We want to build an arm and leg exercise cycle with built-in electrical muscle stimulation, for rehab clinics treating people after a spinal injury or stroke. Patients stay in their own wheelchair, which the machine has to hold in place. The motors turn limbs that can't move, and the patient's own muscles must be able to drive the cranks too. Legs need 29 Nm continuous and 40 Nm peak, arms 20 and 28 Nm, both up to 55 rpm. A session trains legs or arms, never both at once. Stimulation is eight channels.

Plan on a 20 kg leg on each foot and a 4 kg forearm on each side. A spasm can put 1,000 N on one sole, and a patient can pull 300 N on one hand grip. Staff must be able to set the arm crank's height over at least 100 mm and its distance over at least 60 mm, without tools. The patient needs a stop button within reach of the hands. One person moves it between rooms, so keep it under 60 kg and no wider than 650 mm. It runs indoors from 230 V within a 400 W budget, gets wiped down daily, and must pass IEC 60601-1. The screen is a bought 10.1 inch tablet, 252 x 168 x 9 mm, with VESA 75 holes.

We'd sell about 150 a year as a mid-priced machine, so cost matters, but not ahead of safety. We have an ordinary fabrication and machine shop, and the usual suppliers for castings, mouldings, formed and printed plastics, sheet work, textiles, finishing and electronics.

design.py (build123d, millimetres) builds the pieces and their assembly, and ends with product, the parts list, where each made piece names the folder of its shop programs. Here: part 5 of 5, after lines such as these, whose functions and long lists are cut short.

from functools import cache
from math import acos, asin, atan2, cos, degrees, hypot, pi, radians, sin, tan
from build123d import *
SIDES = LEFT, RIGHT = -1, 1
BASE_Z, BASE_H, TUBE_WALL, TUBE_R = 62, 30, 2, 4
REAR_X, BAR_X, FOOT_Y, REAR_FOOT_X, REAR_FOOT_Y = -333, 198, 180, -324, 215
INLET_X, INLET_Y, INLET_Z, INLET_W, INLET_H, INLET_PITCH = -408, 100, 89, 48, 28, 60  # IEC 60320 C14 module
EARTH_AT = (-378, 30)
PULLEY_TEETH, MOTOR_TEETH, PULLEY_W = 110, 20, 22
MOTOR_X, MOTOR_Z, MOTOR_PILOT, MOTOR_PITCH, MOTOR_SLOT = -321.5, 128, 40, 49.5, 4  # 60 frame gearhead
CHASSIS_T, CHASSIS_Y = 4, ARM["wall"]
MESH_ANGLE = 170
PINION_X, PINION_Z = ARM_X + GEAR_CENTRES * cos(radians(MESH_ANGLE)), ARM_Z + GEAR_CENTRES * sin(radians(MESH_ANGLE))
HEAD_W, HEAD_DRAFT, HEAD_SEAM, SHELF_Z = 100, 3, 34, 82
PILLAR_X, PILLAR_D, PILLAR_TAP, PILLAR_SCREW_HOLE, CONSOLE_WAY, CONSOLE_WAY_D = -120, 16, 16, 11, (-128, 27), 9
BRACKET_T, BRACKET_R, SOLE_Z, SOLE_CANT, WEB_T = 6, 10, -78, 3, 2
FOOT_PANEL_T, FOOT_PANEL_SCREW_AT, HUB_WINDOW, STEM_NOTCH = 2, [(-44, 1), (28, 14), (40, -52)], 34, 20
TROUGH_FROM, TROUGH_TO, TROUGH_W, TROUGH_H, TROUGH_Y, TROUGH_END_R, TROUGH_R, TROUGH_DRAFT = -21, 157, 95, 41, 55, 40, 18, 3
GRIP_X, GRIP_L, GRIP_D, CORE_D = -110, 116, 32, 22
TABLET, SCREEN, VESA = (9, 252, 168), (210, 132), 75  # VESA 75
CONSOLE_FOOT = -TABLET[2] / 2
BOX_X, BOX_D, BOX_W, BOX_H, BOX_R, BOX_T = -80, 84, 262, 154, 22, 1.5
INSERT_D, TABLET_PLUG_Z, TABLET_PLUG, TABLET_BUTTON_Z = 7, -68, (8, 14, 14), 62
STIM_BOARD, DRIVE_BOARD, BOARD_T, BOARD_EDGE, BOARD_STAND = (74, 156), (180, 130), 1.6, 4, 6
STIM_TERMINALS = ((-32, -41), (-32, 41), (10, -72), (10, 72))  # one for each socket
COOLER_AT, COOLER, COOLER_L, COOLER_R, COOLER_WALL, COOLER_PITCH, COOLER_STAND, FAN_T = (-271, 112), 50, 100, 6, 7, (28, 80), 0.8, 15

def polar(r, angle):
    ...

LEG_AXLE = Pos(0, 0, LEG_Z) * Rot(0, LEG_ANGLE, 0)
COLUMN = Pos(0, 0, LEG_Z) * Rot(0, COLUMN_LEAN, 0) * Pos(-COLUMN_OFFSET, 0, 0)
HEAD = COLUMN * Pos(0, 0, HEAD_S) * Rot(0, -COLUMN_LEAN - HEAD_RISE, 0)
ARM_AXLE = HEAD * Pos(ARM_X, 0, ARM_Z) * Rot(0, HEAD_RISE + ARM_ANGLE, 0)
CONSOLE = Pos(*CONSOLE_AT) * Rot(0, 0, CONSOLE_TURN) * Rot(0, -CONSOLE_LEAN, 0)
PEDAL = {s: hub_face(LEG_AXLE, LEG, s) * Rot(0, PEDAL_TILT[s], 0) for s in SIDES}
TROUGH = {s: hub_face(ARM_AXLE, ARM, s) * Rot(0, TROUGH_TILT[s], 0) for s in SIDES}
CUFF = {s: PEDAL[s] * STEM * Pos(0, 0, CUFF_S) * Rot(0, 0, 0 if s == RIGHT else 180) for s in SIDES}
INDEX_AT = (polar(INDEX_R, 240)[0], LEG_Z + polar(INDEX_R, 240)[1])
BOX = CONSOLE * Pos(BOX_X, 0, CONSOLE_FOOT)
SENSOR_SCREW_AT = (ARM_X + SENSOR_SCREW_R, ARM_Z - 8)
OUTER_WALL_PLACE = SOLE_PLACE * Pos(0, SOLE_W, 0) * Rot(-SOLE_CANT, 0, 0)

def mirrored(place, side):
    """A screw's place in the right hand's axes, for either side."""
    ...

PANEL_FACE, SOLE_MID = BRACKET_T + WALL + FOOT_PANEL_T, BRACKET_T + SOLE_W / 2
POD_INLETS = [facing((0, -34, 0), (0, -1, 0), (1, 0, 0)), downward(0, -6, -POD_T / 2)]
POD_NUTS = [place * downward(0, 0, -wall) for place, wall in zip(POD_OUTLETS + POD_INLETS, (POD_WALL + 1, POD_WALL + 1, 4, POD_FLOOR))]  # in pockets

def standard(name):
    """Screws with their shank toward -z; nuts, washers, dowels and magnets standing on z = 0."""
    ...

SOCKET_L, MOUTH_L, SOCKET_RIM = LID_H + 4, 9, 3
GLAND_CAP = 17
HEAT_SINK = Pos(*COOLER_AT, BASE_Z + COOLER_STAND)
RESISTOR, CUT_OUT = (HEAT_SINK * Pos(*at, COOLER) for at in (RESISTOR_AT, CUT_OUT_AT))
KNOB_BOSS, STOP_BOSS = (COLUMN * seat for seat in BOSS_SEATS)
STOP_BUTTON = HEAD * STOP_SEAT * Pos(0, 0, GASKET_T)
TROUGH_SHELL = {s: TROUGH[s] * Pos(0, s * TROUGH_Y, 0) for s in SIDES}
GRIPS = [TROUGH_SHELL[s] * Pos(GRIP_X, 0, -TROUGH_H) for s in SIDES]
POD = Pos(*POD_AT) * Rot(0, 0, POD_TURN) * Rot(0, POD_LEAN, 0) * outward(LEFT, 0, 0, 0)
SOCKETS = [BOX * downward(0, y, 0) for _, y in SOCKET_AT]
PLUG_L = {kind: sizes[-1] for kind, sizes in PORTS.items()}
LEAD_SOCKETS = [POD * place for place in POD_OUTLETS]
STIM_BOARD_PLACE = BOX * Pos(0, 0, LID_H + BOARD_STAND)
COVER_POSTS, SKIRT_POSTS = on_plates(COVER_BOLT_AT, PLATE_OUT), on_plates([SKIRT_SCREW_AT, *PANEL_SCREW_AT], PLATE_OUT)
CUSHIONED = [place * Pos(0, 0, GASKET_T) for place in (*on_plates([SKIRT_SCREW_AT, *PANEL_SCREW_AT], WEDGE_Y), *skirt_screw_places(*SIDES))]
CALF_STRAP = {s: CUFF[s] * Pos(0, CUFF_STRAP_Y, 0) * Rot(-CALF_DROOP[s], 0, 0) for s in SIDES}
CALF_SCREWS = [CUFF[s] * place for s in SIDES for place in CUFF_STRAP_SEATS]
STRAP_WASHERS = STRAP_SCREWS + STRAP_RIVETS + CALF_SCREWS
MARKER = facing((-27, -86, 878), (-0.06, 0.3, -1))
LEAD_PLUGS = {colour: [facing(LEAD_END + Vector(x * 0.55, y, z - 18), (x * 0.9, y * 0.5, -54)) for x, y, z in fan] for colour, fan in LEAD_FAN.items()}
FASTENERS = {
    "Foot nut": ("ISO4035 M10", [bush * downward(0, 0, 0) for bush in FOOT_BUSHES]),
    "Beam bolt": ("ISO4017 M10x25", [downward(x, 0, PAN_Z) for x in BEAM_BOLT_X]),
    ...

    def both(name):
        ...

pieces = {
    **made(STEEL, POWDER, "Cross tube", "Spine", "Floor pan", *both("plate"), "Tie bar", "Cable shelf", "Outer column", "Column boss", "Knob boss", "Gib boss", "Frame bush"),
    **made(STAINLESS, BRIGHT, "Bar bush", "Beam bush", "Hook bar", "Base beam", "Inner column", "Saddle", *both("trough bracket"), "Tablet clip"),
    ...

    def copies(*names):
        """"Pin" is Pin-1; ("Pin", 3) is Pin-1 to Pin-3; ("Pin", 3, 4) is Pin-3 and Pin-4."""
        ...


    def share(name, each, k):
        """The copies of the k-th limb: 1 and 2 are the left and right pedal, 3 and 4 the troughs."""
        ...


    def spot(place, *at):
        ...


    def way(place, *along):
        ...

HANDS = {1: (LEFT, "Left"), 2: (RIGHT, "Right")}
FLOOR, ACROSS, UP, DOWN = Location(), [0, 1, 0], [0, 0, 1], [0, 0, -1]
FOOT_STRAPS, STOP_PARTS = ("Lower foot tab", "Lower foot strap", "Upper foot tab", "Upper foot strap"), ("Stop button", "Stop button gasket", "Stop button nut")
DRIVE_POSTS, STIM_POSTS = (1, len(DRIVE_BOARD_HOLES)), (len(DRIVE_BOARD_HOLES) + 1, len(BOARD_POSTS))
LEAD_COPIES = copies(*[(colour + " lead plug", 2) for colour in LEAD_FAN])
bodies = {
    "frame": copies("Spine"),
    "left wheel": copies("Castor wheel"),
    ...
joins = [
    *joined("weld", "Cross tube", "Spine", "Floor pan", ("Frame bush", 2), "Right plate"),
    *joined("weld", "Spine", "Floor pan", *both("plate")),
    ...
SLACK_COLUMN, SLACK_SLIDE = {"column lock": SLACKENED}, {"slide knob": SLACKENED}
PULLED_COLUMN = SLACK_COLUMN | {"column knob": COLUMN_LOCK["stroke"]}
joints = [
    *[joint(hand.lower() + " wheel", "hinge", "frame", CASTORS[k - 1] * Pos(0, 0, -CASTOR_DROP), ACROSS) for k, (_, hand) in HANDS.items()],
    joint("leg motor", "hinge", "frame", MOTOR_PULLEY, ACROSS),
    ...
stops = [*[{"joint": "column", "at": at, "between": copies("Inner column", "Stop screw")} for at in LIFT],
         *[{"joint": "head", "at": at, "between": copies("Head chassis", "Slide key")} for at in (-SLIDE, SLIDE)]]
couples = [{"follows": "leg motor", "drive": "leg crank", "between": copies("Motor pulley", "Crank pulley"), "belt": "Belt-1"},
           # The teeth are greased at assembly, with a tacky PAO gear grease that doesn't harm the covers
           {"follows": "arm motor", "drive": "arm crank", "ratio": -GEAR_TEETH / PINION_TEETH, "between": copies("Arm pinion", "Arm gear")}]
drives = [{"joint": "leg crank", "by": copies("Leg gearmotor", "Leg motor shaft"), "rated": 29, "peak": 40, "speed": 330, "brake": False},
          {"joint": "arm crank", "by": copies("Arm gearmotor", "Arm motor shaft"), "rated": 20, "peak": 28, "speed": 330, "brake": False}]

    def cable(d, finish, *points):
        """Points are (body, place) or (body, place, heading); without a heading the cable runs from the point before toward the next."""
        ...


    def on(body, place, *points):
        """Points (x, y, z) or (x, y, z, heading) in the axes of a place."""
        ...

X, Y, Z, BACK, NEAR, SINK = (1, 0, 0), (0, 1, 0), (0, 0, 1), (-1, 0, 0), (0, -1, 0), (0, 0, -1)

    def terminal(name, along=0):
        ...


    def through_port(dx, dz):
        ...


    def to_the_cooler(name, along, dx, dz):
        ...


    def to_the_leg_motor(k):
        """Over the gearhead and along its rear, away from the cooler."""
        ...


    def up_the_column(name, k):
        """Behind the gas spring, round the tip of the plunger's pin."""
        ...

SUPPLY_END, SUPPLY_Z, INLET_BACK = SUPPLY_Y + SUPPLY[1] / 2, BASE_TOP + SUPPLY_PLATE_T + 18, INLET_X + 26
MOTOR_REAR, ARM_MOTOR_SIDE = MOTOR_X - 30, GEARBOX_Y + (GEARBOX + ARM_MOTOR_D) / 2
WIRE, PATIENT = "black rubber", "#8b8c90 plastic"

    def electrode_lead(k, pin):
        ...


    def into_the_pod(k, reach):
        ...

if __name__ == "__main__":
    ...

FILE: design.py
    # Rails: 230 V 2 A from the fused, switched inlet to the supply, earth to the floor pan's stud and the supply; 24 V 16 A from the supply to the drive board's 15 A fuse; 12, 5 and 3.3 V made on the boards.
    # Leg motor (10.4 A, 14 A peak) and arm motor (7.8 A, 11 A peak) work in turn: a three-phase bridge each on the drive board, which comparators shut off at those peaks, by three-core cables of 1.5 mm2.
    # Encoders and index sensors: 5 V and inputs of the drive board's controller. Brake resistor: the board's chopper, through the thermal cut-out, which is watched; it takes 100 W at full resistance. Fan: 24 V, fused at 0.25 A.
    # Braking: an ideal diode keeps the motors' bus off the supply. A comparator switches the chopper at 40 V without the controller, and another stops both bridges at 46 V.
    # Stop button, by a four-core cable of its own: one contact feeds the coils of both relays and the other is their return, fused at 0.25 A and both watched.
    # One relay cuts the bridges, and closes only on a precharged bus; the other, with a transistor in series, cuts their gate drivers and the console.
    # Console cable, four cores: 24 V 1 A and RS-485 to the stimulator board, which gives the tablet 5 V and bridges the bus to USB. The tablet is the host, and charges meanwhile.
    # Each of the two grey cables carries four channels to a socket of the pod; one set of eight leads is plugged in, and the other socket is free.
    # The thin white lead ends at the two short plugs, and the cables of the column are drawn without the 120 of slack that lies on the cable shelf
    cables = [
        *[cable(2.6, colour, *on("frame", FLOOR, (INLET_BACK - 3, INLET_Y - INLET_W / 2, INLET_Z + dz, NEAR), (INLET_BACK - 3, 0, SUPPLY_Z + dz, NEAR), (REAR_X - 26 + dz, SUPPLY_END, SUPPLY_Z, NEAR)))
          for colour, dz in (("brown plastic", 9), ("blue plastic", 0))],
        cable(2.6, "green plastic", *on("frame", FLOOR, (INLET_BACK - 3, INLET_Y - INLET_W / 2, INLET_Z - 9, NEAR), (EARTH_AT[0], EARTH_AT[1] + 4, BASE_Z + 2, NEAR))),
        cable(2.6, "green plastic", *on("frame", FLOOR, (EARTH_AT[0], EARTH_AT[1] - 4, BASE_Z + 2, NEAR), (INLET_BACK + 2, -20, SUPPLY_Z - 18), (REAR_X - 35, SUPPLY_END, SUPPLY_Z, NEAR))),
        *[cable(3.4, colour, *terminal("supply", d), *on("frame", FLOOR, (-130, -46 - d, 102, BACK), (-225, -48 - d, 98, BACK), (-285, -34, 116 + d, BACK), (REAR_X + 20 - d, SUPPLY_END, SUPPLY_Z + 4, NEAR)))
          for colour, d in (("red plastic", -2.5), ("black plastic", 2.5))],
        cable(6.5, WIRE, *terminal("leg motor"), *on("frame", FLOOR, (-244, -50, 138, SINK)), *through_port(-6, -4), *to_the_leg_motor(0), *on("frame", FLOOR, (MOTOR_REAR, 182, MOTOR_Z, X))),
        cable(4, WIRE, *terminal("leg encoder"), *on("frame", FLOOR, (-110, -54, 266, BACK), (-200, -54, 262, BACK), (-246, -52, 180, SINK)), *through_port(-4, 7), *to_the_leg_motor(1), *on("frame", FLOOR, (MOTOR_REAR + 8, 207, MOTOR_Z, X))),
        cable(2.4, "red plastic", *to_the_cooler("resistor", -2.5, 4, 7), *on("frame", RESISTOR, (14, -36, 22, Y), (6.5, 0, 12, SINK))),
        cable(2.4, "red plastic", *on("frame", RESISTOR, (-6.5, 0, 12, Z)), *on("frame", CUT_OUT, (-4, 0, 11, SINK))),

        cable(2.4, WIRE, *to_the_cooler("resistor", 2.5, 8, 2), *on("frame", RESISTOR, (18, -30, 20, Y), (13, 12, 20, Y)), *on("frame", CUT_OUT, (4, 0, 11, SINK))),
        cable(2.4, WIRE, *to_the_cooler("fan", 0, 5, -6), *on("frame", HEAT_SINK, (COOLER / 2, -(COOLER_L + FAN_T) / 2, COOLER - 14, BACK))),
        cable(3, WIRE, *terminal("leg index"), *on("frame", FLOOR, (INDEX_AT[0] - 14, -52, INDEX_AT[1] - 22), (INDEX_AT[0], -PULLEY_W / 2 - 27, INDEX_AT[1], Y))),
        cable(6.5, WIRE, *up_the_column("arm motor", 3), *on("head", HEAD, (-78, 30, 40, Z), (-70, ARM_MOTOR_SIDE, PINION_Z, NEAR))),
        cable(6, PATIENT, *up_the_column("console", 1), *on("head", HEAD, (-106, 27, 30, BACK), (*CONSOLE_WAY, SHELF_Z - 14, Z), (*CONSOLE_WAY, SHELF_Z + 4, Z)),
              *on("console", SOCKETS[3], (0, 0, PLUG_L["supply"], SINK))),
        cable(4, WIRE, *up_the_column("arm encoder", 4), *on("head", HEAD, (-96, 24, 42, Z), (-101, ARM_MOTOR_SIDE - 7, PINION_Z, NEAR))),
        cable(3, WIRE, *up_the_column("arm index", 0), *on("head", HEAD, (-72, 20, 60, Z), (-20, 24, 94, X), (110, 26, 94, X), (SENSOR_SCREW_AT[0], CHASSIS_Y - CHASSIS_T - 3, SENSOR_SCREW_AT[1] + 13, SINK))),
        cable(4, WIRE, *up_the_column("stop", 2), *on("head", HEAD, (-84, 24, 62, Z), (-20, 17, 96, X), (100, 4, 96, X), (118, 0, 50, SINK)), *on("head", STOP_BUTTON, (0, 0, -30, Z))),
        *[cable(3.5, WIRE, *on("console", place, (0, 0, -SOCKET_L, SINK)), *on("console", STIM_BOARD_PLACE, (*at, BOARD_T + 4, SINK))) for place, at in zip(SOCKETS, STIM_TERMINALS)],
        cable(5, WIRE, *on("console", SOCKETS[2], (0, 0, PLUG_L["tablet"], Z)), *on("console", CONSOLE, (-52, -124, CONSOLE_FOOT - 46, NEAR), (-32, -162, CONSOLE_FOOT - 10, Z), (-TABLET[0] / 2, -TABLET[1] / 2 - TABLET_PLUG[1], TABLET_PLUG_Z, Y))),
        cable(2, "white plastic", *on("console", SOCKETS[2], (0, 0, PLUG_L["tablet"], Z)), *on("console", CONSOLE, (-30, -8, CONSOLE_FOOT - 112, Y)), *on("console", SOCKETS[3], (0, 0, PLUG_L["supply"], SINK))),
        cable(6, PATIENT, *on("console", SOCKETS[0], (0, 0, PLUG_L["patient"] + 34, Z)), *on("console", MARKER, (0, 0, 0, Z), (0, 0, 22, Z)),
              *on("frame", FLOOR, (-80, 62, 500, (-0.1, 0.2, -1)), (-108, 72, 440, (-1, 0, 0.1)), (-112, 62, 492, (0.3, -0.3, 1)), (-46, 0, 586), (54, -60, 672)), *into_the_pod(0, 30)),
        cable(6, PATIENT, *on("console", SOCKETS[1], (0, 0, PLUG_L["patient"] + 34, Z)), *on("head", HEAD, (-72, 66, 66), (-24, 58, -18), (0, 0, -56, NEAR)), *into_the_pod(1, GLAND_CAP)),
        *[electrode_lead(k, pin) for k, pin in enumerate(pin for fan in LEAD_PLUGS.values() for pin in fan)],
    ]

    # ---- Order of assembly
    def put(direction, travel, *names):
        return {"put": copies(*names), "from": list(direction), "travel": travel}

    def first(*names):
        return {"put": copies(*names)}

    def group(name, *steps):
        return {"group": name, "steps": list(steps)}

    def bring(name, direction, travel):
        return {"put": ["@" + name], "from": list(direction), "travel": travel}

    def drive_in(name, start=1, end=None):
        """Fasteners, each along its own axis."""
        part, places = FASTENERS[name]
        travel, sets = round(standard(part).bounding_box().size.Z) + 6, {}
        for k in range(start, (end or len(places)) + 1):
            sets.setdefault(tuple(way(places[k - 1])), []).append(f"{name}-{k}")
        return [{"put": names, "from": list(direction), "travel": travel} for direction, names in sets.items()]

    def one(name, k):
        return name, k, k

    def out(side):
        return [0, side, 0]

    def bearing(name, k):
        return one(name + " bearing outer", k), one(name + " bearing inner", k)

    def housings(name):
        return [step for k, (s, hand) in HANDS.items() for step in (
            group(f"{hand} {name} housing".lower(), first(one(name + " housing", k)), put(out(-s), 30, *bearing(name, k))), bring(f"{hand} {name} housing".lower(), out(s), 70))] + drive_in(name + " housing screw")

    def pivot_steps(name, k, s, limb):
        return [put(out(-s), 12, one(name + " hub", k)), *drive_in(*share("Hub screw", 4, limb)), put(out(-s), 18, *bearing(name, 2 * k - 1)), put(out(s), 20, *bearing(name, 2 * k))]

    def hang(name, crank_name, washer_name, k, s, limb):
        hand = HANDS[k][1]
        return [put(out(s), 25, f"{hand} {crank_name.lower()}"), put(out(s), 28, one(crank_name + " bolt", k)), put(out(s), 20, f"{hand} {name} pin"),
                bring(f"{hand.lower()} {name}", out(s), 50), put(out(s), 8, one(washer_name, k)), *drive_in("Pin screw", limb, limb)]

    def strap_washers(pair):
        return [put(way(STRAP_WASHERS[n - 1]), 6, one("Strap washer", n)) for n in (2 * pair - 1, 2 * pair)]

    def cover_steps(k, s, hand):
        return [group(f"{hand.lower()} cover", first(hand + " skirt"), put([-1, 0, 0], 20, hand + " cover block"), put(UP, 80, hand + " shell"), *drive_in(*share("Shell screw", 2, k))),
                bring(f"{hand.lower()} cover", out(s), 240), put(out(s), 90, hand + " panel")]

    def pedal_steps(k, s, hand):
        above_sole, along_stem, along_wall = way(PEDAL[s]), way(CUFF[s]), way(PEDAL[s] * mirrored(OUTER_WALL_PLACE, s))
        return [group(f"{hand.lower()} calf support", first(one("Calf stem", k)), put(along_stem, 220, one("Stem sleeve", k)), put(out(s), 20, one("Calf cuff", k)),
                      *[put(way(CALF_SCREWS[n - 1], *SINK), 6, one("Press nut", n)) for n in (2 * k - 1, 2 * k)],
                      put(out(s), 28, share("Cuff screw", 2, k)), *[put(out(-s), 15, one(name, k)) for name in ("Knob washer", "Cuff knob", "Cuff washer", "Cuff wave washer", "Cuff nut")],
                      put(out(s), 80, one("Cuff pad", k)), *[put(way(CALF_STRAP[s]), 90, one(name, k)) for name in ("Calf tab", "Calf strap")], *strap_washers(k + 4), *drive_in(*share("Calf strap screw", 2, k))),
                group(f"{hand.lower()} pedal", first(hand + " pedal plate"), *pivot_steps("Pedal", k, s, k), put(above_sole, 120, hand + " foot shell"), *drive_in(*share("Sole screw", 2, k)),
                      put(out(s), 15, one("Foot panel", k)), *drive_in(*share("Panel screw", len(FOOT_PANEL_SCREW_AT), k)),
                      bring(f"{hand.lower()} calf support", along_stem, 60), put(out(s), 8, one("Stem washer", k)), *drive_in(*share("Stem screw", 2, k)),
                      *[put(along_wall, 70, one(name, k)) for name in FOOT_STRAPS], *strap_washers(k), *drive_in(*share("Strap screw", 2, k)), *strap_washers(k + 2), *drive_in(*share("Strap rivet", 2, k))),
                *hang("pedal", "Leg crank", "Pedal washer", k, s, k)]

    def trough_steps(k, s, hand):
        over = way(TROUGH[s])
        return [group(f"{hand.lower()} trough", first(hand + " trough bracket"), *pivot_steps("Pivot", k, s, k + 2), put(over, 20, one("Grip core", k)), *drive_in("Grip screw", k, k), put(over, GRIP_L + 5, one("Grip", k))),
                *hang("trough", "Arm crank", "Pin washer", k, s, k + 2),
                {"put": [f"Trough-{k}"], "path": [[3 * v for v in over], [30 * v for v in way(TROUGH[s], 1, 0, 0)], [50 * v for v in over]]}, *drive_in("Cheek rivet", k, k),
                put(over, 50, share("Arm strap", 2, k)), *drive_in(*share("Trough screw", 2, k)),
                {"put": [f"Arm pad-{k}"], "path": [[45 * v for v in over], [160 * v for v in way(TROUGH[s], 1, 0, 0)]]}]

    HEAD_UP, HEAD_DOWN, BOX_UP, BOX_DOWN = way(HEAD), way(HEAD, 0, 0, -1), way(BOX), way(BOX, 0, 0, -1)
    out_of_mesh = polar(1, MESH_ANGLE)
    order = [
        # Welded frame and hook bar
        first("Floor pan"), put(UP, 20, "Cross tube"), put(UP, 20, "Spine"), put(DOWN, 45, ("Frame bush", 2)), put(out(LEFT), 20, "Left plate"), put(out(RIGHT), 20, "Outer column", "Tie bar", "Cable shelf"),
        put(out(RIGHT), 20, "Right plate"), put(way(KNOB_BOSS), 15, "Knob boss"), put(way(STOP_BOSS), 15, "Column boss", ("Gib boss", 2)),
        group("hook bar", first("Hook bar"), put([-1, 0, 0], 25, "Base beam"), put(DOWN, 30, ("Beam bush", 2)), put(DOWN, 45, ("Bar bush", 2)), put(UP, 45, ("Bar bush", 3, 4)), *[put(out(s), 15, one("Bar plug", k)) for k, (s, _) in HANDS.items()]),
        bring("hook bar", [1, 0, 0], 150), *drive_in("Beam bolt"),
        *[step for k in range(1, 5) for step in (group(f"foot {k}", first(one("Foot stud", k), one("Foot pad", k)), put(UP, 40, one("Foot nut", k))), bring(f"foot {k}", DOWN, 40))],
        *[put(DOWN, 15, one("Castor fork", k), one("Castor wheel", k)) for k in HANDS], *drive_in("Castor screw"),
        # Leg drive and brake cooler
        group("leg motor", first("Leg gearmotor", "Leg motor shaft"), put(out(LEFT), 45, "Motor pulley"), put([1, 0, 0], 12, "Set screw")), bring("leg motor", out(RIGHT), 50), *drive_in("Motor screw"),
        group("cooler", first("Heat sink", "Fan"), put(UP, 15, "Brake resistor", "Thermal cut-out"), *drive_in("Resistor screw")),
        *drive_in("Cooler washer"), {"put": ["@cooler"], "path": [[0, 0, 2], [17, 0, 0], [0, 0, 40]]}, *drive_in("Cooler screw"), put(out(RIGHT), 70, "Air duct"), *drive_in("Duct screw"),
        group("crank pulley", first("Crank pulley"), put(out(LEFT), 8, "Index magnet")), bring("crank pulley", [1, 0, 0], 230), {"put": ["Belt-1"], "in_place": "threaded"},
        group("leg shaft", first("Leg shaft"), put(way(LEG_AXLE, 1, 0, 0), 10, "Leg key")), bring("leg shaft", out(LEFT), 120), *drive_in("Wheel screw", 1, 2), put(out(RIGHT), 80, "Leg spacer"), *housings("Leg"),
        put(out(LEFT), 25, "Leg index sensor"), put(out(LEFT), 16, "Sensor nut"),
        # Electrics
        group("supply", first("Power supply"), put(DOWN, 10, "Supply plate"), *drive_in("Supply screw")), bring("supply", UP, 30), *drive_in("Supply plate screw"),
        put([-1, 0, 0], 35, "Mains inlet"), *drive_in("Inlet screw"), *drive_in("Earth lug"), *drive_in("Earth screw"),
        put(out(LEFT), 12, ("Port grommet", 2)), put(out(RIGHT), 12, one("Port grommet", 3)),
        put(out(LEFT), 12, ("Board post", *DRIVE_POSTS)), put(out(LEFT), 15, "Drive board"), *drive_in("Board screw", *DRIVE_POSTS),
        # Column and arm head
        put(way(COLUMN), 190, "Column liner"), put(out(LEFT), 55, "Short sleeve"),
        group("column", first("Inner column"), put(HEAD_UP, 15, "Saddle"), put(way(COLUMN, *SINK), 190, "Gas spring", "Gas spring rod"), put(out(RIGHT), 42, "Spring pin")),
        bring("column", way(COLUMN), 265), put(out(LEFT), 16, "Long sleeve"), *drive_in("Gas spring bolt"), put(way(STOP_BOSS), 20, "Stop screw", ("Gib screw", 2)), put(way(KNOB_BOSS), 24, "Column plunger", "Column knob"),
        group("head", first("Head chassis"), group("key", first("Slide key"), *drive_in("Clamp bolt")), bring("key", HEAD_UP, 120), put(out(LEFT), 8, "Arm index sensor"), *drive_in("Sensor screw"),
              group("arm gear", first("Arm gear"), put(out(RIGHT), 8, one("Index magnet", 2))), bring("arm gear", HEAD_UP, 80),
              group("arm shaft", first("Arm shaft"), put(way(ARM_AXLE, 1, 0, 0), 10, "Arm key")), bring("arm shaft", out(LEFT), 125), *drive_in("Wheel screw", 3, 4), put(out(RIGHT), 50, "Arm spacer"), *housings("Arm"),
              put(HEAD_DOWN, 45, "Head tray"), *drive_in("Tray screw")),
        bring("head", HEAD_UP, 35), *drive_in("Guide washer"), put(HEAD_UP, 24, ("Guide screw", 2)), put(HEAD_UP, 22, "Head grommet"), put(HEAD_DOWN, 24, "Slide knob"),
        group("arm motor", first("Arm gearmotor", "Arm motor shaft"), put(out(RIGHT), 28, "Arm pinion"), put(out(RIGHT), 10, "Pinion shim")),
        {"put": ["@arm motor"], "path": [[12 * v for v in way(HEAD, out_of_mesh[0], 0, out_of_mesh[1])], [70 * v for v in HEAD_UP]]}, *drive_in("Gearbox dowel"), *drive_in("Gearbox screw"),
        put(out(RIGHT), 16, *bearing("Pinion", 1)), put(out(RIGHT), 10, "Pinion washer"), *drive_in("Pinion screw"), put(out(RIGHT), 16, "Pinion housing"), *drive_in("Pinion housing screw"),
        {"put": ["Pinion guard-1"], "path": [[45 * v for v in way(HEAD, *BACK)], [70 * v for v in HEAD_UP]]}, *drive_in("Guard screw"),
        put(HEAD_UP, 40, "Pillar"), *drive_in("Pillar screw"), put(HEAD_UP, 70, "Rear cap"), put(HEAD_UP, 10, "Cap grommet"), put(HEAD_UP, 60, "Nose cap"),
        put(way(STOP_BUTTON), 6, "Stop button gasket"), put(way(STOP_BUTTON), 36, "Stop button"),
        {"put": ["Stop button nut-1"], "path": [[23 * v for v in way(STOP_BUTTON, *SINK)], [90 * v for v in HEAD_UP]]}, put(HEAD_UP, 90, "Head cover"),
        *drive_in("Nose screw"), *drive_in("Top screw"), put(HEAD_UP, 20, "Lower ball", "Ball arm", "Upper ball"),
        # Covers
        *[put(out(s), 12, share("Cover post", 4, k), share("Skirt post", len(SKIRT_POSTS) // 2, k)) for k, (s, _) in HANDS.items()],
        *[put(out(s), 70, hand + " collar") for s, hand in HANDS.values()], *drive_in("Collar screw"),
        *[step for k, (s, hand) in HANDS.items() for step in cover_steps(k, s, hand)],
        *[put(out(s), 8, share("Cover washer", 4, k)) for k, (s, _) in HANDS.items()], *drive_in("Cover bolt"),
        *[put(way(place), 6, one("Cover cushion", k)) for k, place in enumerate(CUSHIONED, 1)], *drive_in("Cover screw"), *drive_in("Skirt screw"),
        # Console
        put(BOX_UP, 15, "Console shelf"), *drive_in("Ball screw"),
        group("tablet", first("Tablet holder"), put(way(CONSOLE, 1, 0, 0), 15, "Tablet", "Screen", "Charging plug"), *drive_in("Tablet screw"), put(BOX_UP, 15, ("Tablet clip", 2)), *drive_in("Clip screw"), *drive_in("Clip nut")),
        bring("tablet", BOX_UP, 15), *drive_in("Holder screw"), *drive_in("Holder nut"),
        group("stimulator", first("Stimulator base"), *[put(BOX_DOWN, 20, one("Socket", k), one("Plug", k), one("Plug boot", k)) for k in HANDS], *[put(BOX_DOWN, 20, kind + " socket", kind + " plug") for kind in ("Tablet", "Supply")],
              put(BOX_UP, 12, ("Socket nut", 2), "Tablet socket nut", "Supply socket nut", ("Insert", 2)), put(BOX_UP, 12, ("Board post", *STIM_POSTS)), put(BOX_UP, 15, "Stimulator board"), *drive_in("Board screw", *STIM_POSTS),
              put(BOX_UP, 15, ("Tie rod", 4)), *drive_in("Lid screw", 1, 4), put(BOX_UP, BOX_H, "Stimulator sleeve"), put(BOX_UP, 15, "Stimulator lid"), *drive_in("Lid screw", 5, 8)),
        bring("stimulator", BOX_UP, 90), put(BOX_DOWN, 18, ("Thumb screw", 2)),
        # Cranks, pedals, troughs, restraints and leads
        *[step for steps in (pedal_steps, trough_steps) for k, (s, hand) in HANDS.items() for step in steps(k, s, hand)],
        *[put(UP, 20, *[one("Retractor" + part, k) for part in ("", " cover", " knob", " release", " hook")]) for k in HANDS], *drive_in("Retractor washer"), *drive_in("Retractor bolt"),
        group("pod", first("Pod"), *[{"put": [name], "path": [[10 * v for v in way(POD * place)], [20 * v for v in way(POD)]]} for name, place in zip(copies(("Lead socket nut", 2), ("Gland nut", 2)), POD_NUTS)],
              *[put(way(POD * place), 12, name) for name, place in zip(("Tail gland", "Rear gland"), POD_INLETS)], put(way(LEAD_SOCKETS[0]), 16, "Lead socket"),
              put(way(LEAD_SOCKETS[1]), 16, one("Lead socket", 2), "Lead set plug"),
              put(way(POD), 24, "Pod lid"), *drive_in("Pod screw")),
        bring("pod", DOWN, 30), {"put": LEAD_COPIES, "from": DOWN, "travel": 20}, put(out(LEFT), 20, ("Lead tie", 2), "Cable marker"),
    ]

    def cycling(legs, arms):
        """Arms and legs are trained in turn."""
        return {"leg crank": -legs, "left pedal": legs, "right pedal": legs, "arm crank": -arms, "left trough": arms, "right trough": arms}

    show = [{"move": cycling(900, 0), "seconds": 2.8, "steady": True},
            {"move": cycling(900, 360), "seconds": 1.3, "steady": True},
            {"move": SLACK_COLUMN | SLACK_SLIDE, "seconds": 0.4},
            {"move": PULLED_COLUMN, "seconds": 0.2},
            {"move": {"column": 40, "head": 20, "console.turn": 20}, "seconds": 0.9},
            {"move": {"column": 0, "head": 0, "console.turn": 0}, "seconds": 0.9},
            {"move": {"column knob": 0}, "seconds": 0.2},
            {"move": {"column lock": 0, "slide knob": 0}, "seconds": 0.4}]

    product = {
        "name": "Arm and leg FES rehabilitation cycle", "yearly": 150, "pieces": pieces, "bodies": bodies, "joins": joins, "joints": joints, "stops": stops, "couples": couples, "drives": drives,
        # Pedals swing freely, so a leg's weight and push act through the pin's axis
        "tools": [*[{"on": hand + " foot shell-1", "at": spot(PEDAL[s], 0, s * SOLE_MID, 0), "payload_kg": 20} for s, hand in HANDS.values()],
                  *[{"on": f"Trough-{k}", "at": spot(TROUGH_SHELL[s], 0, 0, -TROUGH_H), "payload_kg": 4} for k, (s, _) in HANDS.items()]],
        "cables": cables, "order": order, "show": show,
        "carries": [{"on": copies(*both("foot shell")), "newtons": 400}, {"on": copies(("Trough", 2)), "newtons": 150}],
        "spec": {"grams": 52000, "size": [850, 570, None], "volts": 230, "watts": 400,
                 "loads": [{"on": "Left pedal plate-1", "newtons": 1000, "way": way(PEDAL[LEFT], *SINK), "at": spot(PEDAL[LEFT], 0, LEFT * SOLE_MID, SOLE_Z - 3)},
                           {"on": "Grip core-1", "newtons": 300, "way": way(GRIPS[0], *BACK), "at": spot(GRIPS[0], 0, 0, TROUGH_H)}]},
    }
